Hello,

We rent and sell aerial camera equipment to film and survey crews. We need a six-rotor camera drone with a stabilised three-axis gimbal, to be built at 3,000 a year. It is a premium tool. Reliability comes before price, but dealers will compare it with others.

It must lift 6 kg of payload, gimbal and camera included. The usual load is a full-frame mirrorless camera of about 600 g with a 35 mm lens, held by its 1/4-20 UNC socket. With that aboard it should weigh no more than 13 kg and hover for 24 minutes. Our other instruments hang from two 12 mm rails on 155 mm centres, so please provide those.

The camera must turn all the way round, tilt from 10° up to 100° down, and stay level when the aircraft rolls 20°. In 16:9 video, with the camera level or looking down, the landing gear must stay out of the picture in every direction.

Crews travel by air. Each battery must stay within the 100 Wh cabin limit, and the loss of one battery in flight must not bring the aircraft down. Ready to fly, it may measure 1.85 m across the propellers. For transport it must fit a case 550 x 550 x 650 mm inside; gimbal, batteries and landing legs may travel separately and come off with ordinary hand tools.

It flies in dry weather only, often in strong sun. It has to survive a 2 g touchdown at full load while still drifting forward, with a drag on the ground of half the vertical force.

We assemble, wire and test in our own building. Around us are suppliers for machining, sheet metal, plastics, castings, composites, rubber, springs, printed parts, circuit boards and coatings, and we buy motors, optics and radios from catalogues.

Regards,
Head of Equipment

**Design reasoning**

**Lift, endurance and propeller size**

The spec mass with gimbal and camera is 11.4 kg: 9.5 kg of aircraft with batteries and an estimated 1.9 kg of payload. With 6 kg aboard it is 15.5 kg, or 152 N.

The 1.85 m limit bounds the propeller. Six 610 mm propellers with 28 mm between tips would span about 1.88 m. Propellers of 457 mm fit easily, but hover power rises as the diameter falls, and I estimate under 21 minutes. I take 533 mm, which spans 1.65 m.

Each propeller gives 50 N for 1.3 N m at 4,900 rpm. At 11.4 kg each carries 18.8 N, which takes 0.49 N m at 3,000 rpm, or 154 W. Six need 920 W at the shafts. At 80 % efficiency, with some 50 W for the rest, that is 1.2 kW.

The cabin limit settles the batteries. Two large packs would be simpler, but neither could fly as cabin baggage. Six packs of 22.2 V and 4.5 Ah hold 99.9 Wh each, 599 Wh together. Using 80 % of that gives 24 minutes. I connect them as three strings of two, for 44.4 V. If a pack fails, its string drops out and the other two carry the hover: at 15.5 kg about 42 A in all, 21 A a pack, behind 40 A fuses.

**Arms that hang down**

A motor sits 419 mm from its arm's hinge, and the hinge 156 mm from the centre. Arms that swing sideways through a right angle would leave the motors 447 mm out, and the bundle about 0.9 m wide. So the arms fold down. With the blades laid along them, the bundle is about 470 mm across and 545 mm high.

The lock should not carry flight loads. The root socket turns on a low 5 mm bolt, and thrust presses a stop 32 mm above that bolt against the hinge bracket. At full thrust the force there is 50 N x 419 / 32 = 655 N. The red quarter-turn lock then holds only the arm's weight and landing shocks. A ball plunger clicks it shut and open.

The arm is a 27.9 x 25.5 mm carbon tube. I size it for twice full thrust: 100 N x 377 mm at the socket's mouth, over a section modulus of 644 mm³, is 59 MPa. Blind rivets in one line of holes keep socket and pod aligned.

The frame is two 2 mm plates, 43 mm apart. I use phenolic laminate: it insulates, and a router cuts it without tooling. It is less stiff than carbon, so four pillars at the middle keep the top plate from buckling under the arms' thrust. The six brackets between the plates have one constant section, so they are sawn from an aluminium extrusion and drilled in a jig.

At 18,000 a year, pods and locks justify moulds in glass-filled nylon, and root sockets a die in A380 aluminium. The pod lid is cast too, because its ribs cool the speed controller through a thermal pad. The covers are ASA for the sun.

A blade pulls an estimated 820 N at full speed. Its 4 mm shoulder screw is therefore let 4 mm into the hub saddle and fits a reamed hole in the strap above, so it bears in double shear.

**Landing gear out of the picture**

Fixed legs would stand in every sideways shot. Each leg here swings up 74°, to 4° past level. Raised only to level, the pads on its skid would stand 15.1° above the lens axis, and the frame reaches 16.1°. At 74° they stand at 18.2°, or at 17.1° if reckoned from the lens mount. A 2 g landing puts 152 N up and 76 N along each skid. Where the 25 x 22.6 mm leg tube enters its holder, 380 mm from the skid, the two bending moments combine to 35 N m, or 69 MPa.

The vertical load also tries to spread the legs, with 152 N x 156 mm = 24 N m each. That puts about 560 N into the retracting link. On a 35 mm crank standing square to it, this would be 20 N m, against the servo's 3.2 N m peak. So with the leg down, crank and link lie almost in line, just past dead centre and on a stop, and the load misses the gears. Lifting a leg takes about 1 N m at its hinge. It is heaviest when level, and hardly lighter at the top. There the link's force has a lever of 44 mm about the hinge and 33 mm about the servo, so the servo needs 0.75 N m. A tension spring helps mainly at the start of the lift.

The leg housing is bent from 5 mm 5052 sheet and hangs on four M3 screws. The holder is die-cast and widens toward its hinge.

**Keeping the camera still**

The gimbal hangs from the two rails on four silicone mounts of 4 N/mm. With 1.9 kg on them the bounce frequency is about 15 Hz, well below the propellers' 50 Hz in hover. For 6 kg at 2 g, hung centrally, each rail clamp loads its 12 x 10 mm carbon rail with 29 N, 41.5 mm from the hanger: 14 MPa.

Geared servos would put backlash in the picture, so all three axes have direct-drive motors, each on two preloaded ball bearings.

- **Tilt:** a 594 g camera 5 mm out of balance needs 0.03 N m; the motor gives 0.16 N m continuously.
- **Roll:** about 1 kg, 10 mm out, needs 0.1 N m of 0.5 N m.
- **Pan:** its axis is upright, so weight acts on it only when the aircraft leans. I allow 0.1 N m of 0.5 N m.

Pan is endless, through a slip ring. Hard stops at ±30° of roll, and at 25° up and 125° down, keep the leads from winding up with the power off; the controller stops 5° earlier. Facing the low side of a 20° roll, staying level takes 20° of upward tilt, and a stop at 20° would leave only 15°. At 25° up the viewfinder is still more than 20 mm clear of the yoke. The camera hangs 20 mm ahead of the pan axis, so that the roll drive behind it passes inside the lowered legs.

**Wiring and order of building**

Arm leads pass through the hinge bracket into the tube, with 30 mm of slack for folding. Each speed controller has its own throttle wire. Rotors, packs and payload have separate CAN buses, so a short on one leaves the throttles working. Each arm has a 30 A fuse on the power board, above its 19 A at full thrust and below a pack's 40 A, so a shorted arm blows its own fuse first. The packs' switches, which also open on overcurrent, must wait until it has blown, or a shorted arm would cut all six packs; that delay is to be tested.

The stick command that stops the motors relies on the flight controller. A covered switch on the pilot's transmitter needs no more of it than the 7.4 V that it hands on to the radio: the switch works an output of the radio, whose own lead to the power board grounds all six throttle wires. A lost link or a broken lead leaves the motors running.

Gimbal leads run through the hollow shafts.

The lower plate comes first, with brackets, power board, legs' housings and battery bays. The arms are hung next, their bolts reached through the empty bays, and every lead to the power board is plugged in while the frame is open. Then come the top plate, locks, avionics, cover and masts, followed by gimbal, legs and batteries. Propellers are balanced on the bench and go on last, whole; two windows in the strap pass their screws.

**Against the brief**

- **6 kg payload:** missed. It is lifted, with 297 N of upward thrust against 152 N, but hover then takes 0.67 N m a motor against a 0.65 N m continuous rating, so this motor is too weak for steady hover; the heat of a stronger one is to be tested.
- **24 minutes:** 24 by estimate, with no reserve; to be tested. Half a kilogram of extra mass costs about 1.5 minutes.
- **13 kg:** met at 11.4 kg, part of it estimated; to be weighed.
- **1.85 m across:** met, 1.65 m.
- **Transport case:** met, about 470 mm across and 545 mm high. The gimbal and the legs need a hex key and a small spanner, the batteries only a thumb on the latch; with the legs fitted, the side arms fold only 86°.
- **100 Wh:** met, 99.9 Wh.
- **Loss of a battery:** met. Full thrust on two strings would draw about 57 A a pack, above the fuse rating, so once a string drops out the flight controller holds each pack to 40 A. About 230 N of thrust remain against 152 N, and the pilot must land gently.
- **Rails and camera screw:** met, with two 12 mm rails on 155 mm centres and a 1/4-20 UNC screw.
- **Camera angles:** met one at a time, with endless pan, 20° up to 120° down, and ±25° of roll. Staying level toward the low side of a 20° roll takes all 20° of the upward tilt. Looking 10° up there would take 30°, which the model lacks. The buyer must say whether both are needed at once; the upper stop would then move to 35°, and the viewfinder's room at the yoke be worked out anew.
- **Clear picture:** met only while the aircraft hangs level, with the pads at least 17.1° above the lens axis and the frame reaching 16.1°. Missed when it leans more than 1° toward a pad; the camera must then tilt down by the rest.
- **2 g landing:** to be tested. I estimate 100 MPa in the leg holder against a proof stress of 160, and 150 MPa in the housing's roof against 193.
- **Dry weather and sun:** dry weather is met; motors and vents are open, so rain is excluded. The ASA covers stand the sun, but the nylon parts, such as pods, blades and locks, need a UV-stabilised grade, not named yet, and the PC-ABS battery shells are still to be tested in it, the cells' heat included.
- **3,000 a year:** the processes suit it. Price is not costed; it has to be before release, as dealers will compare.

An unlocked arm must be lowered by hand. Besides the covered switch, the pilot's stick command stops the motors, and the button on any pack opens the switches of all six.

The model that follows lacks these changes, and all three hold up its release:

1. Each arm hinge needs a friction brake that holds the weighed arm. By the masses drawn, the arm pulls about 1.8 N m; work out the brake's springs and their room in the hinge.
2. Choose a motor rated for at least 0.8 N m, as its own mass and a longer propeller raise the estimated 0.67 N m of hover at 15.5 kg. Lengthen the propeller enough to make up for that mass and give the 24 minutes a reserve, and the arms to keep the tips 28 mm apart. Work out anew how the longer arms fold.
3. Keep the pads out of a level picture when the aircraft leans. More lift alone will not do, as the crank meets the housing's roof about 7° past level. Work out how far the aircraft leans in use, and legs that clear the frame there.

design.py (build123d, millimetres) builds the pieces and their assembly, and ends with product, the parts list, where each made piece names the folder of its shop programs. Its other words: bodies: what moves as one, the first standing still; joins: how the copies of a body hold; joints: a tree, each at 0 in the pose drawn; stops: copies that meet at the end of a range; loops: pins that close a linkage; followers: pushed along until they touch; springs: their two ends; cables: drawn only; order: each copy with the way it comes from, and how far; show: about six seconds of the product at work; limbs: a latch, tab or flap that bends as part of its piece; yearly: how many are made in a year; spec: the ratings, loads, sizes and flows of such a product; drives: what moves each axis; tools: tool points with their payload; balances: it walks, flies, swims or balances. Part 1 of 4:

FILE: design.py
"""Six-rotor camera aircraft with folding arms, retracting legs and a three-axis gimbal. The nose points to -y."""

import math
from collections import namedtuple
from functools import cache

from build123d import *


# ---------------------------------------------------------------- centre frame
PLATE = 2
DECK, FRAME_H = 496, 43  # upper face of the lower plate, room between the plates
BELLY, ROOF, TOP = DECK - PLATE, DECK + FRAME_H, DECK + FRAME_H + PLATE
CORNER_R, CORNER_HALF, EDGE_R, EDGE_HALF = 154, 24, 140, 45  # top plate, at the arms and at the bays
TAB_R, TAB_HALF, FOLD_STOP_R = 160, 28, 149.4  # lower plate, beside and under the arm hinges
M3_CLEAR, PILOT, NUT_HOLE, LEAD_IN = 3.4, 2.3, 4.2, 0.5
LEAD_HOLE_R, LEAD_HOLE_ANGLES, BELLY_WINDOW_D = 61, (30, 150, 210, 330), 40  # ways for leads through both plates
BOARD, WIRE_HOLE, POWER_BOARD_R, STANDOFF = 1.6, 2.4, 62, 8
POWER_BOARD_HOLES = [(x, y) for x in (-12, 12) for y in (-26, 26)]  # pillars on these keep the top plate from buckling under the arms' thrust
PILLAR, PILLAR_STUD, PILLAR_TAP = FRAME_H - STANDOFF - BOARD, 6, 8
ARM_PINS, PACK_PINS = [(54, 2.5), (54, -2.5)], [(46, 3.6), (46, -3.6)]  # plus and minus of an XT30 socket, along and across an arm, and of an XT60, along and across a bay
BUS_R, ROTOR_PORT, PACK_PORT, AUX_AT, STOP_PORT = 36.5, (24.5, 1), (22, -14.5), (-16, -8), (-34, 36)  # ring of signal sockets, two sockets for the flight controller, one for the power unit, one for the pilot's stop
BELLY_COVER_R, BELLY_COVER_H, BELLY_SCREW_R, BELLY_SCREW_ANGLES = 64, 12, 52, (-60, 60, 180)

# ---------------------------------------------------------------- arm hinge and lock
HINGE_R, HINGE_Z, RISE, AXIS_UP = 156, 503, 8, 20  # the tube's axis passes AXIS_UP above the bolt
FOLD, SIDE_FOLD = 98, 86.3  # the two side arms rest on the tees of the skids; with the legs drawn out of their clamps they fold as far as the others
LOCK_R, LOCK_TURN, LOCK_PEG_R, LOCK_PEG_D, LOCK_SLOT = 137, 90, 7, 4, 4.3
LOCK_H, LOCK_FLOOR, LOCK_LIFT, LOCK_GROOVE = 15, 7.3, 2.6, (16.8, 21.82, 6.4)
LOCK_WAIST, LOCK_SHOULDER_L = 8.6, 10  # where the lever narrows to its grip; the screw that it turns on
DETENT_X, DETENT_HOLE, DETENT_GAP = 11.5, 2.4, 0.2  # the lock clicks at shut and at open, and takes 5 to 7 N at its nose to turn out
PLUNGER_D, PLUNGER_L, PLUNGER_BALL, PLUNGER_STROKE = 5, 12, 3, 0.9
OUTER_BOSS, INNER_BOSS = (143, 17.5), (112, 10)  # plate screws, along and across the arm
JIG_HOLE_OFF = 7.5  # a hole for the assembly jig on either side of each outer screw
BRACKET_HOLES = [(s, side * t) for s, t in (OUTER_BOSS, INNER_BOSS) for side in (1, -1)]
CHEEK_IN, CHEEK_OUT, STOP_X, BRACKET_BACK, BRACKET_TAP, BRACKET_DRILL = 17, 23, -7, -47.5, 8, 10
LEAD_BORE, LEAD_BORE_Z = 13, 23.5  # for a snap bush that lets an XT30 plug through
PIN_D, PIN_THREAD = 5, 4  # shoulder screws of the arms and the legs
BUSH_D, BUSH_L, BUSH_FLANGE, BUSH_RIM = 7, 5, 11, 1
HUB_D, HUB_HALF = 13, CHEEK_IN - BUSH_RIM - 0.15
SOCKET_D, SOCKET_START, SOCKET_END, TUBE_START, SOCKET_LEAD_D = 33, 4.5, 42, 8, 14
ARM_BORE, ARM_TUBE_D, ARM_TUBE_ID = 28, 27.9, 25.5
RIVET_D, RIVET_HOLE, RIVET_HEAD, RIVET_BULB, RIVET_SEAT = 3.2, 3.3, 6.7, 4.6, 16  # rivets in one line of holes clock socket, aerial clip and pod to the tube
ROOT_RIVET_X, POD_RIVET_X = 22, -62

# ---------------------------------------------------------------- pod, motor and propeller
MOTOR_X = 419  # along the arm; puts the motors on a circle of 1133
POD_R, POD_TOP, POD_RIM, POD_SEAT, POD_CEILING, POD_WALL = 36, 11, -10.5, 12, 8.5, 2.4
SLEEVE_END, SLEEVE_POINT, TUBE_END, SLIT = -76, -83, -50, 1.5  # the sleeve ends in a point on either side
POD_CLAMP, EAR_HALF, SPOT_D = [(-71, -21.5), (-62, -21.5)], 5.5, 7.6
LID, LID_D, LID_HOLE, LID_SCREW_R, LID_ANGLES, LID_BOSS_D = 1.5, 71, 3.2, 31, (90, 210, 330), 6.4
LID_RIBS, LID_RIB_PITCH, LID_RIB_W, LID_RIB_H, LID_RIB_FIELD = 11, 4.4, 1.8, 1.6, 52  # cool the speed controller
THERMAL_PAD, THERMAL_PAD_D, JOINT_ROOM, ESC_D, LENS_W = 3, 50, 7, 64, 13  # the pad as the lid squeezes it; it is cut out round the wires' solder joints
ESC_Z = POD_RIM + THERMAL_PAD
ESC_SUPPLY, ESC_BUS, ESC_PHASES = [(-21.5, 4), (-21.5, -4)], (12, -20.5), [(-6.5, y) for y in (-13, 0, 13)]
MOTOR_D, MOTOR_H, MOTOR_PCD, MOTOR_LEAD_X, STATOR_D = 67, 27, 32, -17, 60
MOTOR_BEARINGS = (1, 15)
SADDLE_H, SADDLE_W, SADDLE_SCREW_X, PIVOT_X, STRAP, STRAP_W, STRAP_WINDOW = 6, 16, 9, 21, 2, 14, 7
# a blade pulls 820 N at full speed: its screw's shoulder is let into the saddle and fits the strap, so it bears in double shear and its thread only holds it down
PIVOT_D, PIVOT_SEAT, PIVOT_BOSS, PIVOT_HOLE = 4, 4, 8.4, 4.03
LUG_D, LUG_H, SLIP_WASHER, WAVE_GAP = 15, 6.5, 0.8, 0.7
LUG_FACE, LUG_RIM = 9.6, 5.4  # the lug thins toward its rim, where it runs into the shank
PIVOT_L = PIVOT_SEAT + SLIP_WASHER + LUG_H + WAVE_GAP + STRAP
BLADE_Z = MOTOR_H + SADDLE_H + SLIP_WASHER + LUG_H / 2
BLADE_FOLD = (-140, 148)  # until the blade meets the saddle
# radius, leading edge, trailing edge, thickness, thickness at the edges, angle: 533 x 178 mm propeller
BLADE_ROWS = [(24.5, 6.4, -6.4, 4.6, 4.2, 0), (35, 7.8, -8.4, 4.5, 3, 5), (48, 9.5, -13, 4.4, 0.9, 14), (68, 11.5, -24, 4.2, 0.9, 17.5), (86, 12, -31, 3.8, 0.9, 17),
              (110, 12.5, -30, 3.4, 0.9, 14.4), (150, 12, -26, 2.9, 0.9, 10.7), (200, 10.5, -21, 2.3, 0.9, 8), (250, 8, -14, 1.7, 0.9, 6.5), (266.5, 2, -11, 1.3, 0.9, 6)]
BLADE_SECTIONS, CAMBER = 21, 0.06  # 50 N of thrust for 1.3 N m at 4900 rpm
AERIAL_X, AERIAL_CLIP_W, AERIAL_SCREW_Z, AERIAL_SEAT, AERIAL_Y, AERIAL_LEAD_X = 187, 18, -21, 4, 21, 203

# ---------------------------------------------------------------- bays and batteries; x = 0 is the bay's mouth
MOUTH_R = 170
BAY_IN, BAY_OUT, BAY_L, BAY_ROOF, BAY_RIBS = 35.5, 38, 94, 2, 4
ROOF_PITCH, NUMBER_PLATE = 5.7, 0.7  # of the ribs on a bay's roof; height of the plate between them
BAY_SCREW, BAY_PEG, PEG_D, PEG_HOLE = (-44.5, 39.3), (-54, 38), 2.5, 2.8
BOLT_NOTCH = (-18, -4.5, 13)  # lets the hinge bolt of an arm out through the empty bay
LATCH_ROOT, LATCH_BARB, BARB_END, BARB_H, BARB_W, LATCH_Y, LATCH_W, LATCH_LIFT = -26, -9, -4.2, 1.9, 8, 24, 10, 6.8
TAB_L, TAB_TOP = 8, 10  # the thumb pushes the latch's tab in, with 15 N, while the fingers pull the pack
PACK_W, PACK_H, PACK_L, PACK_WALL, PACK_SKIN = 70.6, 42.2, 96, 1.8, 1.4  # roof and floor are parallel, with 0.8 of play between the plates; the walls thicken from PACK_SKIN
PACK_Z = DECK + PACK_H / 2 + 0.1
CATCH_DEPTH, LEDGE, LEDGE_Y = 1.4, 1, 18.3  # the latch's catch is a blind pocket, over one of two ledges that thicken the edges of the roof
VENT_AT, VENT_D, VENT_PATCH = (-38.6, 10), 2, (6, 0.3)  # in the back of the head, away from the cells, under a membrane
PACK_KEY, BAY_KEY = 4.2, 4.3  # a bevel on the pack and a rib in the bay's mouth refuse a pack that is upside down
CELL_W, CELL_T, CELL_L, CELL_Z = 64, 5.6, 104, -LEDGE / 2
CELL_PAD, CELL_PAD_AT = (40, 6), (-40, 25.5)  # four foam strips hold the stack by its edges, beside the side walls; between them 4 to 6 mm of air let it swell 12 %
HEAD_W, HEAD_H, HEAD_Y, HEAD_L, HEAD_WALL = 99, 44, 4.5, 30, 1.6
LIGHTS, LIGHT_SIZE, BUTTON_Y, BUTTON_D, LEAF_ROOT = (-21, -11.5, -2, 7.5), (2.6, 9), 27.5, 13, -15.5
GAUGE_SIZE, GAUGE_X, GAUGE_SCREWS, GAUGE_POST = (88, 34), 20.4, (-36.5, 38), 4.8  # the board stands on two posts of the case, and is wired before the face goes on
CELL_PADS, OUTLET_PADS, TAP_SOCKET, DATA_SOCKET = [(22, 12), (8, -12)], [(44.5, 8), (44.5, -8)], (-20, 12), (44.5, 0)
PLUG_Y, SOCKET_SIZE, SOCKET_NOSE, POLES = 45.2, (9, 22), 8, (-8, -4, 0, 4, 8)  # the pack has the slots, the bay the blades: minus, the three of the bus, plus
PLUG_L, PLUG_W, PLUG_RIB, PLUG_SCREW_X, PLUG_BOSS = 13, 14.2, (-10.8, -9.2), -16.5, 4  # the plug slides up two ribs of the bay, and a screw holds it

# ---------------------------------------------------------------- cover, masts and avionics
COVER_H, COVER_SKIRT, COVER_WALL, COVER_BLEND = 41, 8, 1.8, 2.6
COVER_HALF = [(30, -125, 5), (56, -52, 3), (90, -39, 4), (99, -26, 6), (99, 25, 6), (42, 90, 6)]
COVER_FACETS = [(90, 91, 57), (41, 92, 59), (0, 100, 52), (-34, 98, 56), (-90, 126, 55)]  # bearing, distance at the skirt and at the top
COVER_SCREWS, COVER_FLOOR, WELL_D = [(side * x, y) for x, y in ((90, 0), (43, 74.5)) for side in (1, -1)], 2, 7
REAR_VENTS, REAR_VENT_PITCH, FRONT_VENTS = 7, 6, (61, 65.5, 70, 74.5)
WELL_HEIGHTS, WELL_COLLAR, WELL_SCOOP = (15, 15, 18, 18), 10.2, 11  # a flat ring round each well, half sunk into the slope
COVER_NOTCHES = [(76, 51, 41), (-76, 51, 139), (20, -125, -90)]
FRONT_MAST_R, RISER, FOOT_BASE, MAST_PIVOT, MAST_FOLD = 134, 6, 3, 11.5, 90
MAST_D, MAST_L, MAST_START, KNUCKLE_D, KNUCKLE_END, TONGUE = 6, 125, 9, 10, 27, 5
MAST_LEAD_X, LEAD_WRAP = 4.4, (-80, -56)  # the lead runs down beside the mast, in a wrap; from the antenna's base
MAST_KEY, NOSE = (1.4, 3), -90  # keys in knuckle and antenna base lie in notches of the mast, which are cut so that each compass faces the nose
RECEIVER_PEGS, RECEIVER_PEG_D, LEAD_EXITS = [(-20, 9.5), (20, 9.5)], 2, (180, -90, 90)  # the lead takes one of three holes, the others drain the disc
FOOT_HALF, FOOT_SLOT, DISC_D, DISC_RIM, DISC_H, DISC_LEAD_R = 6, 5.55, 62, 4, 13, 21
FAN_AT, FAN_PITCH, SHELF_Y, SHELF_SCREW_X, SHELF_UP = (0, 46), 24, -58, 22, 3
FAN_SCREWS = [(FAN_AT[0] + k * FAN_PITCH / 2, FAN_AT[1] + k * FAN_PITCH / 2) for k in (1, -1)]
SHELF_SCREWS = [(side * SHELF_SCREW_X, SHELF_Y + 18) for side in (1, -1)]
CONTROLLER_AT, IMU_AT, RADIO_AT, REGULATOR_AT = (0, 0), (-55, 2), (0, 92), (-76, -60)
CONTROLLER_PORTS, PORT_PITCH = 7, 8.5  # on its front, and on its back
RADIO_HOLES, REGULATOR_HOLES = [(x, y) for x in (-26, 26) for y in (-14, 14)], [(0, -12), (0, 12)]

# ---------------------------------------------------------------- landing gear; x and z from the leg's hinge, x outward
LEG_X, LEG_Z, SPLAY, LEG_OFFSET, LEG_L, LEG_LIFT = 100, 476, 20, -11, 487, 74  # 4 degrees past level, where the skid pads are out of a level picture
GEAR_SHEET, GEAR_IN, GEAR_BEND, MOUNT_T = 5, 29.5, 6.25, 6  # the housing's roof carries the landing load to four screws
LEG_BOLT_L, LEG_WASHER_T = 70, 1
GEAR_TOP, GEAR_ROOF = BELLY - LEG_Z, (-14, 49)
CRANK_AT, CRANK, LINK, LINK_PIN = (42, -25), 35, 18, 70
CRANK_T, CRANK_W, CRANK_HUB, CRANK_Y, CRANK_STOP_R = 6, 9, 12, 22, 16
LINK_T, LINK_W, LINK_Y, SHIM = 3, 12, 16, 0.5
KNEE_D, KNEE_BOSS, CLIP_GROOVE, CLIP_T = 6, CRANK_Y - LINK_Y - LINK_T - SHIM, 5, 0.7  # a hardened pin right through the crank takes the landing load; DIN 6799 clip
SERVO_EARS, SERVO_SPACER = [(x, y) for x in (-34.85, 14.65) for y in (-5, 5)], 10  # standard servo case
LEG_D, LEG_ID, LEG_SEAT, HOLDER_END, HOLDER_CLAMP = 25, 22.6, -81, -107, (-32.5, -101)
LEG_KEY_W, LEG_KEY_H = 3, 6  # a pin across the holder and a web across the tee lie in notches of the leg, and keep the skid pointing ahead
COLLAR_Z, COLLAR_CLAMP, COLLAR_EYE, SPRING_EYE = -254, (-18.5, 0), (22, 22), (22, 8.5)  # the spring clears the holder's mouth with the leg up
TEE_BEAD = 3.6  # wall at the three mouths of the tee
WING_SEAT, WING_SCREW_L = 9, 20  # the wing screw stands on a boss, so that its wings pass 3 mm clear of the tee
SKID_D, SKID_L, TEE_HALF, TEE_SEAT, TEE_TOP, TEE_CLAMP, SKID_PAD_D, SKID_PAD_L = 20, 520, 28, 12.5, 42, (-22, 35.5), 29, 30

# ---------------------------------------------------------------- payload rails and gimbal
RAIL_X, RAIL_Z, RAIL_D, RAIL_L = 77.5, 444, 12, 256  # payload rails, 12 mm on 155 mm centres
HANGER_FLANGE, HANGER_W, HANGER_SCREW_Z, CROSS_D, CROSS_Z, CROSS_SEAT = 3, 14, -12.5, 10, 2, -9
RAIL_CLAMP_Y, RAIL_CLAMP_L, RAIL_CLAMP_FOOT, RAIL_CLAMP_EAR, RAIL_CLAMP_SCREW = 62, 14, 17, 5, -11.5
DAMPER_H, FLOAT_PLATE, DAMPERS = 15, 3, [(x, y) for x in (-58, 58) for y in (-40, 40)]
FIXED_Z = RAIL_Z - RAIL_CLAMP_FOOT
PAN_Z, TILT_Z = FIXED_Z + DAMPER_H + FLOAT_PLATE, 302  # face that the pan motor stands on; tilt and roll axes
Drive = namedtuple("Drive", "d stator stack coil gap rotor shaft bearing width inner neck neck_l seats bore screw pcd end_pcd end")
BIG = Drive(65, 60, 10, 4.5, 43, 33, 20, 32, 7, 23.8, 37, 22, (-20, -4), 8, 3, 46, 14, -22.5)
SMALL = Drive(43, 40, 12, 3.5, 25.5, 17, 15, 24, 5, 17.9, 27, 10, (-8.5, -0.5), 5, 2.5, 34, 10, -13)
DRIVE_FLOOR, DRIVE_L, CAP, COIL_Z, PILOT_L = 4.5, 32, 1.5, 5.5, 2
ENCODER_Z, ENCODER_T, READER_GAP, READER_H, SOCKET_H = 22, 2, 0.5, 0.9, 4.2  # the ring on the shaft's end, the reader under the driver, the sockets on it
DRIVER_Z = ENCODER_Z + ENCODER_T + READER_GAP + READER_H
DRIVER_SEAT, PHASE_NOTCH, PLUG_ROOM = 0.5, 150, 9.5  # the driver lies on a step in the housing's mouth, its sockets open to the hand until the cap goes on
TILT_GROOVE = (17, 2.5, 0.4)  # round the tilt housing: start, width, depth
CAP_SCREW_Z, CAP_SCREW_HOLE, CAP_PILOT, CAP_LUG = 29.4, 2.4, 1.8, (5.6, 5)  # three screws round each cap
SLIP_RING_D, SLIP_RING_L, VIDEO_D, GROMMET_WAYS = 12.4, 15, 1.1, (-0.8, 1.5)  # the video has a thin coaxial lead of its own, beside the supply's
DRIVE_LEAD_Z, LEAD_NOTCH, GROMMET_HOLE, GIMBAL_PLUG_AT = 29.5, 5, 3.5, (40, -40, 462)
ROLL_Y, TILT_Y, FLANGE, PAN_ARM_HALF, PAN_HEAD = 80.5, -20, 6, 9.5, 6  # the camera hangs ahead of the pan axis, so that the roll drive passes inside the lowered legs
YOKE_RIGHT, YOKE_LEFT, YOKE_WALL, YOKE_HALF, IDLER_END, IDLER_SEAT = 68, -98, 6, 11, -105.5, -95
# hard stops, 5 degrees beyond the ranges that the controller uses: a brow on the pan arm meets the yoke, and a pin in the yoke runs in a slot of the cradle
ROLL_STOP, BROW_HALF, TILT_STOPS, TILT_PIN_R, TILT_PIN_D, TILT_PIN_L, TILT_SLOT = 30, 12, (-125, 25), 13, 2.5, 10, 3.3
CRADLE_T, CRADLE_LEFT, CRADLE_FLOOR, CRADLE_TOP, CRADLE_LIP, CRADLE_PILOT = 3, -90, -41, 35, 28, 1
CRADLE_RIGHT, YOKE_BACK, PAN_ARM_Z = YOKE_RIGHT + SMALL.end + CRADLE_PILOT, ROLL_Y - TILT_Y + BIG.end, PAN_Z + BIG.end
CONVERTER_X, CONVERTER_SIZE = 32, (34, 26, 7)  # under the cradle, beside the camera's HDMI port
LENS_Z, PRESS, BOND = -5, 0.01, 0.02  # inner rings are pressed on (k5); outer rings are bonded in, with this much play
IDLER_BORE, IDLER_FLOOR = 16 + BOND, IDLER_SEAT + 0.5  # a 688 bearing finds its own place along the axis before its bond sets

ACROSS = Plane.XZ  # sketch in x and z, normal -y
ALONG = Plane.YZ  # sketch in y and z, normal +x
LEANING = Plane(Rot(0, -RISE, 0))
TILTED_ACROSS, TUBE_AXIS = LEANING * ACROSS, LEANING * Pos(0, 0, AXIS_UP) * ALONG.location


# ================================================================ sketches and features
def polar(r, angle, at=(0, 0)):
    return at[0] + r * math.cos(math.radians(angle)), at[1] + r * math.sin(math.radians(angle))


def turn(point, angle):
    """The point turned about the origin; a corner's radius stays with it."""
    return *polar(point[1], angle + 90, polar(point[0], angle)), *point[2:]


def circle_of(pcd, count, start=0):
    return [polar(pcd / 2, start + 360 * k / count) for k in range(count)]


def both_sides(half, axis=0):
    """The corners of one half, then their mirror images in that coordinate."""
    return [*half, *[tuple(-v if k == axis else v for k, v in enumerate(p)) for p in half[::-1]]]


def outline(corners, inset=0):
    """A sketch through corners (x, y) or (x, y, radius), drawn smaller all round by inset."""
    if sum(a[0] * b[1] - a[1] * b[0] for a, b in zip(corners, [*corners[1:], corners[0]])) < 0:
        corners = corners[::-1]
    bends = []
    for k, corner in enumerate(corners):
        before, here, after = (Vector(*p[:2]) for p in (corners[k - 1], corner, corners[(k + 1) % len(corners)]))
        back, on = (before - here).normalized(), (after - here).normalized()
        half, middle, convex = math.radians(back.get_angle(on)) / 2, (back + on).normalized(), math.copysign(1, on.cross(back).Z)
        here += middle * (convex * inset / math.sin(half))
        r = max(corner[2] - convex * inset, 0.5) if len(corner) > 2 and corner[2] else 0
        bends.append((here + back * (r / math.tan(half)), here + middle * (r / math.sin(half) - r), here + on * (r / math.tan(half))))
    edges = []
    for (start, middle, end), following in zip(bends, [*bends[1:], bends[0]]):
        if (end - start).length > 1e-6:
            edges.append(Edge.make_three_point_arc(start, middle, end))
        if (following[0] - end).length > 1e-6:
            edges.append(Edge.make_line(end, following[0]))
    return Face(Wire(edges))


def rect(x0, x1, y0, y1, r=0):
    return outline([(x0, y0, r), (x1, y0, r), (x1, y1, r), (x0, y1, r)])


def oblong(w, h, r=0, at=(0, 0)):
    return rect(at[0] - w / 2, at[0] + w / 2, at[1] - h / 2, at[1] + h / 2, r)


def disc(d, at=(0, 0)):
    return Face(Wire.make_circle(d / 2, Plane(origin=(*at, 0))))


def discs(d, places):
    return [disc(d, at) for at in places]


def hexagon(across_corners, r=0, start=0):
    return outline([(*p, r) for p in circle_of(across_corners, 6, start)])


def prism(sketch, start, end, draft=0, on=Plane.XY):
    """The sketch drawn out along the plane's normal; with draft it narrows from start to end."""
    way = Vector(0, 0, abs(end - start))
    solid = Solid.extrude_taper(sketch, way, draft) if draft else Solid.extrude(sketch, way)
    return (Plane(on) if isinstance(on, Location) else on).offset(start).location * (solid.mirror(Plane.XY) if end < start else solid)


def pad(sketches, start, end, draft=0, on=Plane.XY, both=False, mode=Mode.ADD):
    """Extrude feature; both repeats it on the other side of the plane."""
    sketches = sketches if isinstance(sketches, list) else [sketches]
    add([prism(sketch, side * start, side * end, draft, on) for sketch in sketches for side in ((1, -1) if both else (1,))], mode=mode)


def pocket(sketches, start, end, draft=0, on=Plane.XY, both=False):
    pad(sketches, start, end, draft, on, both, Mode.SUBTRACT)


def lathed(profile, on=Plane.XY):
    """The solid that corners (radius, height) sweep about the plane's normal."""
    return (on if isinstance(on, Location) else on.location) * Solid.revolve(Plane.XZ.location * outline(profile), 360, Axis.Z)


def spin(profile, on=Plane.XY, mode=Mode.ADD):
    """Revolve feature."""
    add(lathed(profile, on), mode=mode)


def seat_room(d, mouth, floor, on=Plane.XY):
    """What a bore takes away, with the lead-in chamfer at its mouth."""
    return lathed([(0, mouth), (d / 2 + LEAD_IN, mouth), (d / 2, mouth + math.copysign(LEAD_IN, floor - mouth)), (d / 2, floor), (0, floor)], on)


def seat(d, mouth, floor, on=Plane.XY):
    add(seat_room(d, mouth, floor, on), mode=Mode.SUBTRACT)


def blind(places, d, depth, thread=0, thread_depth=0, on=Plane.XY):
    """Drilled holes that go down from the plane and end in the drill's point; a thread is drawn at its major diameter."""
    mouth = [(thread / 2, 0), (thread / 2, -thread_depth), (d / 2, -thread_depth)] if thread else [(d / 2, 0)]
    profile = [(0, 0), *mouth, (d / 2, -depth), (0, -depth - 0.3 * d)]
    add([lathed(profile, on.location * Pos(*at)) for at in places], mode=Mode.SUBTRACT)


def countersink(places, on=Plane.XY):
    """Seats for ISO 10642 M3 heads, down from the plane."""
    add([lathed([(0, 0), (3.36, 0), (0, -3.36)], on.location * Pos(*at)) for at in places], mode=Mode.SUBTRACT)


def downward(z):
    return Plane((0, 0, z), x_dir=(1, 0, 0), z_dir=(0, 0, -1))


def clamp_holes(places, on=ACROSS, half=EAR_HALF, reach=4):
    """Screw holes through a pair of clamp ears, with a flat seat on each."""
    pocket(discs(M3_CLEAR, places), -half - 1, half + 1, on=on)
    pocket(discs(SPOT_D, places), half, half + reach, on=on, both=True)


def rivet_seat(at, on=ACROSS):
    """A flat for a rivet's head, on the side of a sleeve."""
    pocket(disc(SPOT_D, at), RIVET_SEAT, RIVET_SEAT + 2, on=on)


# ================================================================ centre frame
ARM_ANGLES = [60 * k for k in range(6)]
BAY_ANGLES = [30 + angle for angle in ARM_ANGLES]
PLATE_SCREWS = [turn(hole, angle) for angle in ARM_ANGLES for hole in BRACKET_HOLES]
BAY_SCREWS = [turn((MOUTH_R + BAY_SCREW[0], side * BAY_SCREW[1]), angle) for angle in BAY_ANGLES for side in (1, -1)]
BAY_PEGS = [turn((MOUTH_R + BAY_PEG[0], side * BAY_PEG[1]), angle) for angle in BAY_ANGLES for side in (1, -1)]
RISER_SCREWS = [(-3, 0), (20, 0)]
FRONT_FOOT_SCREWS = [(x, -FRONT_MAST_R) for x, y in RISER_SCREWS]
BELLY_SCREWS = [polar(BELLY_SCREW_R, angle) for angle in BELLY_SCREW_ANGLES]
LEAD_HOLES = [polar(LEAD_HOLE_R, angle) for angle in LEAD_HOLE_ANGLES]
TOP_NUTS = [*COVER_SCREWS, *FAN_SCREWS, *SHELF_SCREWS]
UNIT_SCREWS = [(x + u, y + v) for (x, y), holes in ((RADIO_AT, RADIO_HOLES), (REGULATOR_AT, REGULATOR_HOLES)) for u, v in holes]
DETENTS = [polar(DETENT_X, angle + turned, polar(LOCK_R, angle)) for angle in ARM_ANGLES for turned in (0, LOCK_TURN)]
JIG_HOLES = [turn((OUTER_BOSS[0] + off, side * OUTER_BOSS[1]), angle) for angle in ARM_ANGLES for side in (1, -1) for off in (JIG_HOLE_OFF, -JIG_HOLE_OFF)]


def lock_slot(angle):
    """The arc in which a lock's peg runs; its ends are the lock's stops."""
    short = math.degrees((LOCK_SLOT - LOCK_PEG_D) / 2 / LOCK_PEG_R)
    centre, first, last = polar(LOCK_R, angle), angle + 180 + short, angle + 180 + LOCK_TURN - short
    out, inner = ([polar(LOCK_PEG_R + side * LOCK_SLOT / 2, a, centre) for a in (first, (first + last) / 2, last)] for side in (1, -1))
    tips = [polar(LOCK_SLOT / 2, a + way, polar(LOCK_PEG_R, a, centre)) for a, way in ((last, 90), (first, -90))]
    return Face(Wire([Edge.make_three_point_arc(*arc) for arc in (out, (out[2], tips[0], inner[2]), inner[::-1], (inner[0], tips[1], out[0]))]))


def sixfold(corners):
    return [turn(p, angle) for angle in ARM_ANGLES for p in corners]


def drill(holes, thickness):
    """Holes through a plate, listed by diameter."""
    pocket([hole for d, places in holes.items() for hole in discs(d, places)], 0, thickness)


TOP_OUTLINE = sixfold([(CORNER_R, -CORNER_HALF, 4), (CORNER_R, CORNER_HALF, 4), turn((EDGE_R, -EDGE_HALF, 6), 30), turn((EDGE_R, EDGE_HALF, 6), 30)])
TOP_DRILLED = {M3_CLEAR: [*PLATE_SCREWS, *BAY_SCREWS, *FRONT_FOOT_SCREWS, *POWER_BOARD_HOLES], NUT_HOLE: [*TOP_NUTS, *circle_of(2 * LOCK_R, 6)], DETENT_HOLE: [*DETENTS, *JIG_HOLES]}
TOP_WINDOWS = {LEAD_BORE: LEAD_HOLES, 26: [FAN_AT]}
LOWER_OUTLINE = sixfold(both_sides([(TAB_R, -TAB_HALF, 4), (TAB_R, -CHEEK_IN, 2), (FOLD_STOP_R, -CHEEK_IN, 3)], 1))
LOWER_DRILLED = {M3_CLEAR: [*PLATE_SCREWS, *POWER_BOARD_HOLES, *UNIT_SCREWS], PEG_HOLE: BAY_PEGS, NUT_HOLE: BELLY_SCREWS}
LOWER_WINDOWS = {LEAD_BORE: LEAD_HOLES, BELLY_WINDOW_D: [(0, 0)]}


def make_top_plate():
    with BuildPart() as plate:
        extrude(outline(TOP_OUTLINE), PLATE)
        drill(TOP_DRILLED | TOP_WINDOWS, PLATE)
        pocket([lock_slot(angle) for angle in ARM_ANGLES], 0, PLATE)
        countersink([(x, -y) for x, y in FRONT_FOOT_SCREWS], downward(0))
    return plate.part


def make_lower_plate():
    with BuildPart() as plate:
        extrude(outline(LOWER_OUTLINE), PLATE)
        drill(LOWER_DRILLED | LOWER_WINDOWS, PLATE)
        countersink(UNIT_SCREWS, Plane.XY.offset(PLATE))
    return plate.part


BRACKET_SECTION = both_sides([(STOP_X, CHEEK_IN, 1), (7, CHEEK_IN, 0.5), (7, CHEEK_OUT, 1), (-16, CHEEK_OUT, 6), (BRACKET_BACK, 13, 3)], 1)
BRACKET_VOID = both_sides([(-22.5, 3.3, 3), (-10, 3.3, 1), (-10, 14, 1), (-16.5, 14, 2.5), (-16.5, 18.8, 0.8), (-40.5, 12.7, 0.8), (-40.5, 6.5, 2.5), (-45.5, 6.5, 1)], 1)
BRACKET_FOOT_HOLES = [(s - HINGE_R, t) for s, t in BRACKET_HOLES]
BRACKET_HEAD_HOLES = [*BRACKET_FOOT_HOLES, (LOCK_R - HINGE_R, 0)]


def make_hinge_bracket():
    """A length of extrusion that stands between the plates; its origin lies under the hinge bolt."""
    with BuildPart() as bracket:
        extrude(outline(BRACKET_SECTION), FRAME_H)
        pocket(outline(BRACKET_VOID), 0, FRAME_H)
        pocket(disc(LEAD_BORE, (0, LEAD_BORE_Z)), -50, 0, on=ALONG)
        pocket(disc(PIN_D, (0, HINGE_Z - DECK)), -CHEEK_OUT, 0, on=ACROSS)
        pocket(disc(PIN_THREAD, (0, HINGE_Z - DECK)), 0, CHEEK_OUT, on=ACROSS)
        blind(BRACKET_HEAD_HOLES, 2.5, BRACKET_DRILL, 3, BRACKET_TAP, Plane.XY.offset(FRAME_H))
        blind(BRACKET_FOOT_HOLES, 2.5, BRACKET_DRILL, 3, BRACKET_TAP, downward(0))
    return bracket.part


@cache
def root_socket_casting():
    r = SOCKET_D / 2
    with BuildPart() as socket:
        spin([(0, SOCKET_START - 1), (r, SOCKET_START + 0.5, 1), (r, SOCKET_END), (0, SOCKET_END)], TUBE_AXIS)
        pad(disc(HUB_D), 0, HUB_HALF, 1.5, ACROSS, both=True)
        pad(outline([(1, -5), (SOCKET_END - 1.5, -1), (SOCKET_END - 1.5, 5), (6, 5), (1, 3)]), 0, 2, 1.5, TILTED_ACROSS, both=True)  # web
        pad(outline([(0, -6.6), (8, -6.6), (SOCKET_END - 0.5, -2), (SOCKET_END - 0.5, 0.8), (8, -3.8), (0, -3.8)]), 0, 9, 1.5, TILTED_ACROSS, both=True)  # its flange
        pad(outline([(STOP_X, 29), (2.5, 29), (2.5, 35.5), (9, 36.5), (9, 37.5), (2.5, 40.2), (2.5, 44), (-1.5, 44), (-1.5, 35), (STOP_X, 35)]), 0, 4, 1, ACROSS, both=True)  # thrust stop, and catch for the lock
        rivet_seat((ROOT_RIVET_X, AXIS_UP), TILTED_ACROSS)
    return socket.part


def make_root_socket():
    with BuildPart() as socket:
        add(root_socket_casting())
        seat(ARM_BORE, SOCKET_END, TUBE_START, TUBE_AXIS)
        pocket(disc(SOCKET_LEAD_D), TUBE_START, 2, on=TUBE_AXIS)
        pocket(disc(BUSH_D), -HUB_HALF, HUB_HALF, on=ACROSS)
        pocket(disc(RIVET_HOLE, (ROOT_RIVET_X, AXIS_UP)), 0, RIVET_SEAT, on=TILTED_ACROSS)
    return socket.part


def lock_groove():
    """Takes the socket's catch. Its flared mouth draws the arm up against its stop as the lock is turned."""
    inner, outer, high = LOCK_GROOVE
    mouth = prism(outline([(inner + 1, -4.6), (outer - 0.55, -4.6), (outer - 0.7, -12), (inner + 1, -12)]), 0, high, 0.55)
    return lathed([(inner, 0), (outer, 0), (outer - 0.04, high), (inner + 0.1, high)]) + mouth


@cache
def lock_moulding():
    with BuildPart() as lock:
        pad(outline(both_sides([(-9.5, 5, 2), (8, 5.5, 10), (22, 9, 4), (30, 8.5, 2)], 1)), LOCK_LIFT, LOCK_WAIST, 2)
        pad(rect(-9, 29.5, -4.2, 4.2, 1.5), LOCK_WAIST, LOCK_H, 2)
        pad(disc(13.4), LOCK_LIFT, LOCK_H, 1)
        pad(disc(12), LOCK_LIFT, 0, 1)
        pad(disc(LOCK_PEG_D + 0.05, (-LOCK_PEG_R, 0)), LOCK_LIFT, -1.6, 0.55)
        add(lock_groove(), mode=Mode.SUBTRACT)
        pocket(rect(24, 28, -6, 6, 1), LOCK_LIFT, LOCK_GROOVE[2], 1)
        pocket([disc(PLUNGER_D + 0.6, (DETENT_X, 0)), rect(15.6, 21, -2.4, 2.4, 1), rect(22.2, 27.6, -2.4, 2.4, 1)], LOCK_H, LOCK_WAIST, 1)
        pocket(disc(PLUNGER_D - 1, (DETENT_X, 0)), LOCK_WAIST, LOCK_LIFT, 1)
        pocket(disc(9.8), LOCK_H, LOCK_FLOOR, 1)
        pocket(disc(4.2), 0, LOCK_FLOOR)
    return lock.part


def make_arm_lock():
    with BuildPart() as lock:
        add(lock_moulding())
        pocket(disc(PLUNGER_D, (DETENT_X, 0)), LOCK_WAIST, LOCK_LIFT)  # tapped for the ball plunger
    return lock.part


def make_power_board():
    with BuildPart() as board:
        extrude(hexagon(2 * POWER_BOARD_R, 8), BOARD)
        drill({3.2: POWER_BOARD_HOLES}, BOARD)
    return board.part


def make_bottom_cover():
    """Hangs under the lower plate from z = 0."""
    wall = 1.6
    with BuildPart() as cover:
        pad(hexagon(2 * BELLY_COVER_R, 10), 0, -BELLY_COVER_H, 12)
        fillet(cover.faces().sort_by(Axis.Z)[0].edges(), wall + 0.8)
        pocket(hexagon(2 * (BELLY_COVER_R - wall / math.cos(math.radians(30))), 10 - wall), 0, wall - BELLY_COVER_H, 12)
        fillet(cover.faces().filter_by(Plane.XY).sort_by(Axis.Z)[1].edges(), 0.8)
        pad(discs(10, BELLY_SCREWS), wall / 2 - BELLY_COVER_H, 0, 1)
        pocket(discs(WELL_D, BELLY_SCREWS), -BELLY_COVER_H, -COVER_FLOOR, 1)
        pocket(discs(M3_CLEAR, BELLY_SCREWS), -COVER_FLOOR, 0)
        pocket([disc(24), *[oblong(2.5, 20, 1, (x, y)) for x in (-12, -6, 0, 6, 12) for y in (-32, 32)]], -BELLY_COVER_H, wall - BELLY_COVER_H, 3)
    return cover.part


# ================================================================ pod and propeller
LID_SCREWS = [polar(LID_SCREW_R, angle) for angle in LID_ANGLES]
MOTOR_SCREWS = circle_of(MOTOR_PCD, 4, 45)
POD_ROOM = [(0, POD_RIM), (POD_R - POD_WALL, POD_RIM), (POD_R - POD_WALL - 0.3, POD_CEILING, 1), (0, POD_CEILING)]
POD_BORE = [(0, SLEEVE_POINT), (ARM_BORE / 2 + LEAD_IN, SLEEVE_POINT), (ARM_BORE / 2, SLEEVE_POINT + 2), (ARM_BORE / 2, TUBE_END), (12.5, TUBE_END), (7.6, -38), (7.2, -31), (0, -31)]


def pod_slit():
    return prism(rect(SLEEVE_END - 1, TUBE_END - 3, -SLIT / 2 - 0.15, SLIT / 2 + 0.15), -27, -12, 0.5)


def lens_window(play=0):
    half = LENS_W / 2 - play
    return outline(both_sides([(half, POD_RIM), (half - 0.18, 0, 2 + play)]))


def make_motor_pod():
    """The origin lies where the motor's axis meets the tube's."""
    r = SOCKET_D / 2
    with BuildPart() as pod:
        spin([(0, POD_RIM), (POD_R - 0.2, POD_RIM), (POD_R, 0), (POD_R - 0.2, POD_TOP, 3), (23, POD_TOP), (22, POD_SEAT), (0, POD_SEAT)])
        with BuildPart():
            spin([(0, SLEEVE_POINT), (r, SLEEVE_POINT), (r, TUBE_END - 1, 6), (10, -37), (10, -33.8), (0, -33.8)], ALONG)
            pad(outline(both_sides([(SLEEVE_POINT, 1), (SLEEVE_END, 10), (SLEEVE_END + 0.2, r + 1), (0, r + 1)], 1)), -r - 1, r + 1, on=ACROSS, mode=Mode.INTERSECT)
        with BuildPart():  # clamp ears, which run out in a fin
            pad(rect(SLEEVE_END + 0.3, -43, -6.2, 6.2, 1), -9, -26.5, 1)
            pocket(outline([(-58, -27), (-40, -27), (-40, -8), (-43.5, -11)]), -7, 7, on=ACROSS)
        spin(POD_ROOM, mode=Mode.SUBTRACT)
        spin(POD_BORE, ALONG, Mode.SUBTRACT)
        pad(discs(LID_BOSS_D, LID_SCREWS), POD_CEILING + 0.5, POD_RIM, 0.5)
        pad([outline([turn(p, angle) for p in both_sides([(25, 0.9), (29, 0.9)], 1)]) for angle in LID_ANGLES], POD_CEILING + 0.5, ESC_Z + BOARD, 0.5)  # hold the board down
        pocket(discs(PILOT, LID_SCREWS), POD_RIM, POD_RIM + 10)
        add(pod_slit(), mode=Mode.SUBTRACT)
        pocket(lens_window(), POD_R - 5, POD_R + 2, on=ALONG)
        pocket([disc(12), disc(7, (MOTOR_LEAD_X, 0)), *discs(M3_CLEAR, MOTOR_SCREWS)], POD_SEAT, POD_CEILING, 1)
        clamp_holes(POD_CLAMP)
        rivet_seat((POD_RIVET_X, 0))
        pocket(disc(RIVET_HOLE, (POD_RIVET_X, 0)), 0, RIVET_SEAT, on=ACROSS)
    return pod.part


def make_pod_lid():
    with BuildPart() as lid:
        with BuildSketch():
            Circle(LID_D / 2)
            with Locations(*LID_SCREWS):
                Circle(LID_HOLE / 2, mode=Mode.SUBTRACT)
        extrude(amount=LID)
        rows = [(k - (LID_RIBS - 1) / 2) * LID_RIB_PITCH for k in range(LID_RIBS)]
        pad([oblong(math.sqrt(LID_RIB_FIELD ** 2 - 4 * y ** 2), LID_RIB_W, 0.8, (0, y)) for y in rows], 0, -LID_RIB_H, 8)
        fillet([edge for edge in lid.edges().filter_by_position(Axis.Z, -0.01, 0.01) if edge.center().length < LID_RIB_FIELD / 2 + 1], 0.5)
    return lid.part


def make_pod_lens():
    with BuildPart() as lens:
        pad(lens_window(0.03), 0, 3, on=ALONG)
        pad(disc(2 * POD_R, (-(POD_R - POD_WALL - 0.2), 0)), POD_RIM, 0, mode=Mode.INTERSECT)
        spin([(0, 0), (3.4, 0), (1.4, -0.7, 5), (0, -0.7)], ALONG.location * Pos(0, -4))  # gathers the light of the LED
    return lens.part


def make_speed_controller():
    with BuildPart() as board:
        with BuildSketch():
            Circle(ESC_D / 2)
            with Locations(*LID_SCREWS):
                Circle(LID_BOSS_D / 2 + 0.1, mode=Mode.SUBTRACT)
        extrude(amount=BOARD)
        drill({WIRE_HOLE: [*ESC_SUPPLY, *ESC_PHASES]}, BOARD)
    return board.part


SADDLE_SCREWS, PIVOTS = [(-SADDLE_SCREW_X, 0), (SADDLE_SCREW_X, 0)], [(-PIVOT_X, 0), (PIVOT_X, 0)]


@cache
def saddle_casting():
    with BuildPart() as saddle:
        pad(oblong(2 * PIVOT_X + SADDLE_W - 2, SADDLE_W, 7), 0, SADDLE_H, 3)
        pad(disc(6), SADDLE_H, SADDLE_H + SLIP_WASHER + LUG_H + WAVE_GAP, 4)  # carries the middle of the strap
        pad(discs(PIVOT_BOSS, PIVOTS), 0, -PIVOT_SEAT, 3)  # take the pivots' threads, in two windows of the motor's bell
        pocket(disc(8.4), 0, 2, 6)  # centres on the motor's shaft
    return saddle.part


def make_hub_saddle():
    with BuildPart() as saddle:
        add(saddle_casting())
        pocket([*discs(M3_CLEAR, SADDLE_SCREWS), *discs(3, PIVOTS)], -PIVOT_SEAT, SADDLE_H)
        pocket(discs(PIVOT_D + 0.01, PIVOTS), SADDLE_H, SADDLE_H - PIVOT_SEAT)
        countersink(SADDLE_SCREWS, Plane.XY.offset(SADDLE_H))
    return saddle.part


STRAP_OUTLINE = both_sides(both_sides([(PIVOT_X + STRAP_W / 2, STRAP_W / 2, 6)], 0), 1)


def make_hub_strap():
    with BuildPart() as strap:
        extrude(outline(STRAP_OUTLINE), STRAP)
        drill({PIVOT_HOLE: PIVOTS, STRAP_WINDOW: SADDLE_SCREWS}, STRAP)  # the saddle's screws pass, so that a balanced propeller is changed whole
    return strap.part


def blade_stations():
    """BLADE_ROWS at even steps, x from the pivot."""
    first, last = BLADE_ROWS[0][0], BLADE_ROWS[-1][0]
    for k in range(BLADE_SECTIONS):
        r = min(first + (last - first) * k / (BLADE_SECTIONS - 1), last)
        a, b = next(pair for pair in zip(BLADE_ROWS, BLADE_ROWS[1:]) if r <= pair[1][0])
        yield r - PIVOT_X, *(u + (v - u) * (r - a[0]) / (b[0] - a[0]) for u, v in zip(a[1:], b[1:]))


def blade_line(x, lead, trail, thick, edge, angle, side):
    """Points from the leading to the trailing edge: on the back (side 1), the face (-1) or midway (0)."""
    points = []
    for f in (0, 0.04, 0.14, 0.32, 0.55, 0.8, 1):
        y, full = lead + (trail - lead) * f, math.sin(math.pi * f**0.6)
        camber = 4 * CAMBER * (lead - trail) * f * (1 - f) * min(1, angle / BLADE_ROWS[-1][-1])
        points.append(Vector(x, y, y * math.tan(math.radians(angle)) + camber + side * (edge + (thick - edge) * full) / 2))
    return points


def aerofoil(station):
    back, face = blade_line(*station, 1), blade_line(*station, -1)[::-1]
    steps = list(range(len(back)))
    return Face(Wire([Edge.make_spline(back, parameters=steps), Edge.make_line(back[-1], face[0]), Edge.make_spline(face, parameters=steps), Edge.make_line(face[-1], back[0])]))


@cache
def make_blade_ccw():
    with BuildPart() as blade:
        spin(both_sides([(2.1, LUG_H / 2), (LUG_FACE / 2, LUG_H / 2), (LUG_D / 2, LUG_RIM / 2)], 1), Rot(0, 0, 180))
        loft([aerofoil(station) for station in blade_stations()])
    return blade.part


def make_blade_cw():
    with BuildPart() as blade:
        add(make_blade_ccw())
        mirror(about=Plane.XZ, mode=Mode.REPLACE)
    return blade.part


def make_aerial_clip():
    """A slit collar about x; its screw also holds the aerial, on the +y side."""
    half, r = AERIAL_CLIP_W / 2, ARM_BORE / 2
    with BuildPart() as clip:
        spin([(0, -half), (r + 2, -half), (r + 2, half), (0, half)], ALONG)
        pad(rect(-5.5, 5.5, AERIAL_SCREW_Z - 5, -12, 2), 0, 6, 1, ACROSS, both=True)
        pad(disc(9, (0, AERIAL_SCREW_Z)), -6, -AERIAL_Y, 1, ACROSS)
        pad(disc(SPOT_D + 1), RIVET_SEAT - 3, RIVET_SEAT, 3, ACROSS)
        seat(ARM_BORE, -half, half, ALONG)
        pocket(disc(RIVET_HOLE), 0, RIVET_SEAT, on=ACROSS)
        pocket(rect(-SLIT / 2, SLIT / 2, AERIAL_SCREW_Z - 6, 0), -half, half, on=ALONG)
        pocket(disc(M3_CLEAR, (0, AERIAL_SCREW_Z)), 6, 0, on=ACROSS)
        pocket(disc(SPOT_D, (0, AERIAL_SCREW_Z)), 6, AERIAL_SEAT, on=ACROSS)
        pocket(disc(M3_CLEAR + 0.3, (0, AERIAL_SCREW_Z)), -AERIAL_Y, 0, 0.55, ACROSS)
    return clip.part


# ================================================================ bays and batteries
ROOF_BACK, HEAD_LEFT, HEAD_RIGHT = EDGE_R + 0.3 - MOUTH_R, HEAD_Y - HEAD_W / 2, HEAD_Y + HEAD_W / 2
ROOF_OUTLINE = [(ROOF_BACK, -BAY_OUT - 1), (-15, -BAY_OUT - 1), (-9, HEAD_LEFT), (0, HEAD_LEFT), (0, HEAD_RIGHT + 1), (-PLUG_L - 3, HEAD_RIGHT + 1), (ROOF_BACK, BAY_OUT + 5)]
BAY_BOSSES, BAY_POSTS = ([(x, side * y) for side in (1, -1)] for x, y in (BAY_SCREW, BAY_PEG))

OUTER_WALL = HEAD_RIGHT - 1.6
LATCH_CATCH = (LATCH_BARB - 0.3, BARB_END + 0.5, LATCH_Y - BARB_W / 2 - 0.7, LATCH_Y + BARB_W / 2 + 0.7)


def roof_panels():
    """The sunk panels between the ribs of a bay's roof."""
    field, rib, pitch = outline(ROOF_OUTLINE, 1.2) - rect(-26, -17, 33, 42, 1), 1.2, ROOF_PITCH
    rows = [(ROOF_BACK + rib + k * pitch, ROOF_BACK + (k + 1) * pitch) for k in range(5)]
    latch = (LATCH_Y - LATCH_W / 2 - rib, LATCH_Y + LATCH_W / 2 + rib)
    panels = [rect(*row, *column) for row in rows for column in ((-50, -BAY_OUT - 1), (rib - BAY_OUT - 1, -12), (latch[1] + rib, 60))]
    panels += [rect(*span, -10.8, latch[0] - rib) for span in (rows[0], (rows[1][0], rows[3][1]), rows[4])]
    panels.append(rect(LATCH_ROOT, 0, *latch))
    wires = [wire for panel in panels for wire in (panel & field or Sketch()).wires() if min(tuple(wire.bounding_box().size)[:2]) > rib]
    return [Face(wire) if Face(wire).normal_at().Z > 0 else -Face(wire) for wire in wires]

def make_battery_bay():
    """z = 0 is the underside of the top plate; the pack slides on the lower plate."""
    y0, y1, gap = LATCH_Y - LATCH_W / 2, LATCH_Y + LATCH_W / 2, 1.2
    left = [(-BAY_L, -BAY_IN), (-BAY_L, -BAY_OUT), (-2.6, -BAY_OUT), (-2.6, HEAD_LEFT + 0.1), (-0.1, HEAD_LEFT + 0.1), (-0.1, -BAY_IN)]
    with BuildPart() as bay:
        pad(outline(ROOF_OUTLINE), 0, BAY_RIBS, 1)
        pad([outline(left), rect(-BAY_L, -0.1, BAY_IN, BAY_OUT), rect(-PLUG_L - 2, -0.1, OUTER_WALL, HEAD_RIGHT + 0.9)], 0, -FRAME_H, 0.55)
        pad([rect(*PLUG_RIB, BAY_OUT - 1.5, BAY_OUT + 1.4), rect(*PLUG_RIB, OUTER_WALL - 1.4, OUTER_WALL + 1.5)], 0, -30, 0.55)
        pad(outline([(-BAY_IN - 1, 0), (BAY_KEY - BAY_IN, 0), (-BAY_IN - 1, -BAY_KEY - 1)]), ROOF_BACK + 1, -0.5, on=ALONG)
        pad(discs(6.6, BAY_BOSSES), 0, -12, 1)
        pad(disc(5, (PLUG_SCREW_X, PLUG_Y)), 0, -PLUG_BOSS, 1)
        pad(discs(4.4, BAY_POSTS), 0, -FRAME_H, 0.55)
        pad(discs(PEG_D, BAY_POSTS), -FRAME_H, -FRAME_H - PLATE + 0.3)
        pocket(discs(PILOT + 0.1, BAY_BOSSES), 0, -9.5, 0.55)
        pocket(disc(CAP_PILOT, (PLUG_SCREW_X, PLUG_Y)), -PLUG_BOSS, 1.1)
        pocket(roof_panels(), BAY_RIBS, BAY_ROOF, 2)
        pad(rect(ROOF_BACK + ROOF_PITCH + 2.2, ROOF_BACK + 4 * ROOF_PITCH - 1, -9.8, LATCH_Y - LATCH_W / 2 - 3.4, 0.6), BAY_ROOF, BAY_ROOF + NUMBER_PLATE, 2)
        pocket([rect(LATCH_ROOT, 1, y0 - gap, y0), rect(LATCH_ROOT, 1, y1, y1 + gap)], BAY_RIBS, 0, 2)  # frees the latch
        with BuildPart():  # its tab, on two gussets
            pad(rect(-TAB_L, -0.05, y0, y1), BAY_ROOF, TAB_TOP, 1)
            pocket(rect(-TAB_L - 1, -2, y0 + 1.4, y1 - 1.4), TAB_TOP, BAY_ROOF, 1)
            pocket(outline([(-TAB_L - 1, BAY_ROOF), (-2, TAB_TOP), (-TAB_L - 1, TAB_TOP)]), -y0, -y1, on=ACROSS)
        pad(outline([(LATCH_BARB, 0), (LATCH_BARB, -BARB_H), (LATCH_BARB + 1, -BARB_H), (BARB_END, 0)]), BARB_W / 2 - LATCH_Y, -BARB_W / 2 - LATCH_Y, on=ACROSS)  # barb
        pocket(rect(*BOLT_NOTCH[:2], -BAY_OUT - 1, 1 - BAY_IN), -FRAME_H, BOLT_NOTCH[2] - FRAME_H, 1)
    return bay.part


PACK_PARTING, PACK_DRAFT = PACK_H / 2 - PACK_KEY, 0.55
PACK_FOOT = PACK_W / 2 - (PACK_H - PACK_KEY) * math.tan(math.radians(PACK_DRAFT))
PACK_SECTION = [(-PACK_FOOT, -PACK_H / 2, 2.5), (PACK_FOOT, -PACK_H / 2, 2.5), (PACK_W / 2, PACK_H / 2, PACK_KEY), (PACK_KEY - PACK_W / 2, PACK_H / 2), (-PACK_W / 2, PACK_PARTING)]


PACK_ROOF = PACK_H / 2 - PACK_SKIN
PACK_INSIDE = [(PACK_SKIN - PACK_FOOT, -PACK_ROOF, 2.4), (PACK_FOOT - PACK_SKIN, -PACK_ROOF, 2.4), (PACK_W / 2 - PACK_SKIN, PACK_ROOF - LEDGE, 2.4),
               *both_sides([(LEDGE_Y, PACK_ROOF - LEDGE), (LEDGE_Y - 3 * LEDGE, PACK_ROOF)]), (2.6 + PACK_SKIN - PACK_W / 2, PACK_ROOF - LEDGE), (PACK_SKIN - PACK_W / 2, PACK_ROOF - LEDGE - 2.6)]
GAUGE_POSTS = [(y, 0) for y in GAUGE_SCREWS]


def pack_room(end=PACK_WALL - PACK_L):
    """The inside of a pack's case, which narrows toward its closed end."""
    return prism(outline(PACK_INSIDE), PACK_WALL, end, PACK_DRAFT, ALONG)


def make_battery_case():
    nose = 1.2
    with BuildPart() as case:
        pad(outline(PACK_SECTION), 0, nose - PACK_L, on=ALONG)
        pad(outline(PACK_SECTION), nose - PACK_L, -PACK_L, 40, ALONG)  # leads it into the bay
        pad(oblong(HEAD_W, HEAD_H, 4, (HEAD_Y, 0)), 0, PACK_WALL, on=ALONG)
        pad(oblong(HEAD_W - 2 * HEAD_WALL - 0.1, HEAD_H - 2 * HEAD_WALL - 0.1, 2.4, (HEAD_Y, 0)), PACK_WALL, PACK_WALL + 1.2, 2, ALONG)  # tongue that locates the face
        pocket(oblong(HEAD_W - 2 * HEAD_WALL - 1.8, HEAD_H - 2 * HEAD_WALL - 1.8, 1.6, (HEAD_Y, 0)), PACK_WALL + 1.2, PACK_WALL, on=ALONG)
        pocket(oblong(PACK_W - 2 * PACK_SKIN, HEAD_H, 0), PACK_WALL + 1.2, PACK_WALL, on=ALONG)  # the tongue leaves the cells' way free
        add(pack_room(), mode=Mode.SUBTRACT)
        pad(discs(GAUGE_POST, GAUGE_POSTS), PACK_WALL, GAUGE_X, PACK_DRAFT, ALONG)
        pocket(discs(CAP_PILOT, GAUGE_POSTS), GAUGE_X, GAUGE_X - 8, on=ALONG)
        pocket([oblong(SOCKET_SIZE[0] + 0.1, SOCKET_SIZE[1] + 0.1, 0, (PLUG_Y, 0)), disc(VENT_D, VENT_AT)], 0, PACK_WALL, on=ALONG)
        pocket(rect(*LATCH_CATCH), PACK_H / 2, PACK_H / 2 - CATCH_DEPTH)
    return case.part


LIGHT_WINDOWS = [(y, 0) for y in LIGHTS]
GRIP_GROOVES = [7 + 3.5 * k for k in range(5)]


def make_battery_face():
    inside = HEAD_L - HEAD_WALL
    with BuildPart() as face:
        pad(oblong(HEAD_W, HEAD_H, 4, (HEAD_Y, 0)), PACK_WALL, HEAD_L, 1, ALONG)
        fillet(face.faces().sort_by(Axis.X)[-1].edges(), 2)
        pocket(oblong(HEAD_W - 2 * HEAD_WALL, HEAD_H - 2 * HEAD_WALL, 2.4, (HEAD_Y, 0)), PACK_WALL, inside, 1, ALONG)
        pocket([disc(BUTTON_D + 0.4, (BUTTON_Y, 0)), *[oblong(*LIGHT_SIZE, 1, at) for at in LIGHT_WINDOWS]], inside, HEAD_L, on=ALONG)
        for side, edge in ((-1, HEAD_LEFT), (1, HEAD_RIGHT)):  # finger grips
            floors = [edge - side * (0.5 + (x - PACK_WALL) * math.tan(math.radians(1))) for x in GRIP_GROOVES]
            add([prism(oblong(1.8, 26, 0.6, (x, 0)), -floor, -edge - side, on=ACROSS) for x, floor in zip(GRIP_GROOVES, floors)], mode=Mode.SUBTRACT)
    return face.part


def make_battery_button():
    """x = 0 is the inside of the face, with whose outside it lies flush. It hangs on a leaf, whose foot is bonded there; its stem ends 0.3 off the switch."""
    r = BUTTON_D / 2
    with BuildPart() as button:
        spin([(0, -3.6), (1.1, -3.6), (1.3, 0.3), (r - 1.4, 0.3), (r - 1.3, -1.2), (r + 1, -1.2), (r + 1, 0), (r, 0), (r - 0.1, HEAD_WALL, 0.6), (0, HEAD_WALL)], ALONG)
        pad(rect(-2.5, 2.5, LEAF_ROOT, -r), 0, -1, on=ALONG)
        pad(rect(-6, 6, LEAF_ROOT - 3.8, LEAF_ROOT, 0.5), 0, -1.2, on=ALONG)
    return button.part


def make_light_guide():
    with BuildPart() as guide:
        pad(rect(LIGHTS[0] - 3, LIGHTS[-1] + 3, -6, 6, 1), 0, -1.5, on=ALONG)
        pad([oblong(LIGHT_SIZE[0] - 0.2, LIGHT_SIZE[1] - 0.2, 0.9, at) for at in LIGHT_WINDOWS], 0, HEAD_WALL, on=ALONG)
    return guide.part


def make_battery_board():
    with BuildPart() as board:
        extrude(oblong(*GAUGE_SIZE, 2, (HEAD_Y, 0)), BOARD)
        drill({2.5: GAUGE_POSTS, WIRE_HOLE: [*CELL_PADS, *OUTLET_PADS]}, BOARD)
    return board.part


# ================================================================ cover and masts
@cache
def cover_body(inset=0, blended=True):
    """The faceted body of the top cover, or the room inside it."""
    with BuildPart() as body:
        pad(outline(both_sides(COVER_HALF), inset), 0, COVER_H - inset, 1)
        for bearing, low, high in COVER_FACETS:
            for angle in {bearing % 360, (180 - bearing) % 360}:
                normal = Vector(*polar(COVER_H - COVER_SKIRT, angle), low - high).normalized()
                split(bisect_by=Plane((*polar(low, angle), COVER_SKIRT), z_dir=normal).offset(-inset), keep=Keep.BOTTOM)
        if blended:
            fillet([edge for edge in body.edges() if edge.bounding_box().min.Z > 1], COVER_BLEND - inset)
    return body.part


COVER_WELLS = list(zip(COVER_SCREWS, WELL_HEIGHTS))
REAR_VENT_SLOTS = [oblong(3, 21, 1.2, ((k - (REAR_VENTS - 1) / 2) * REAR_VENT_PITCH, 75)) for k in range(REAR_VENTS)]
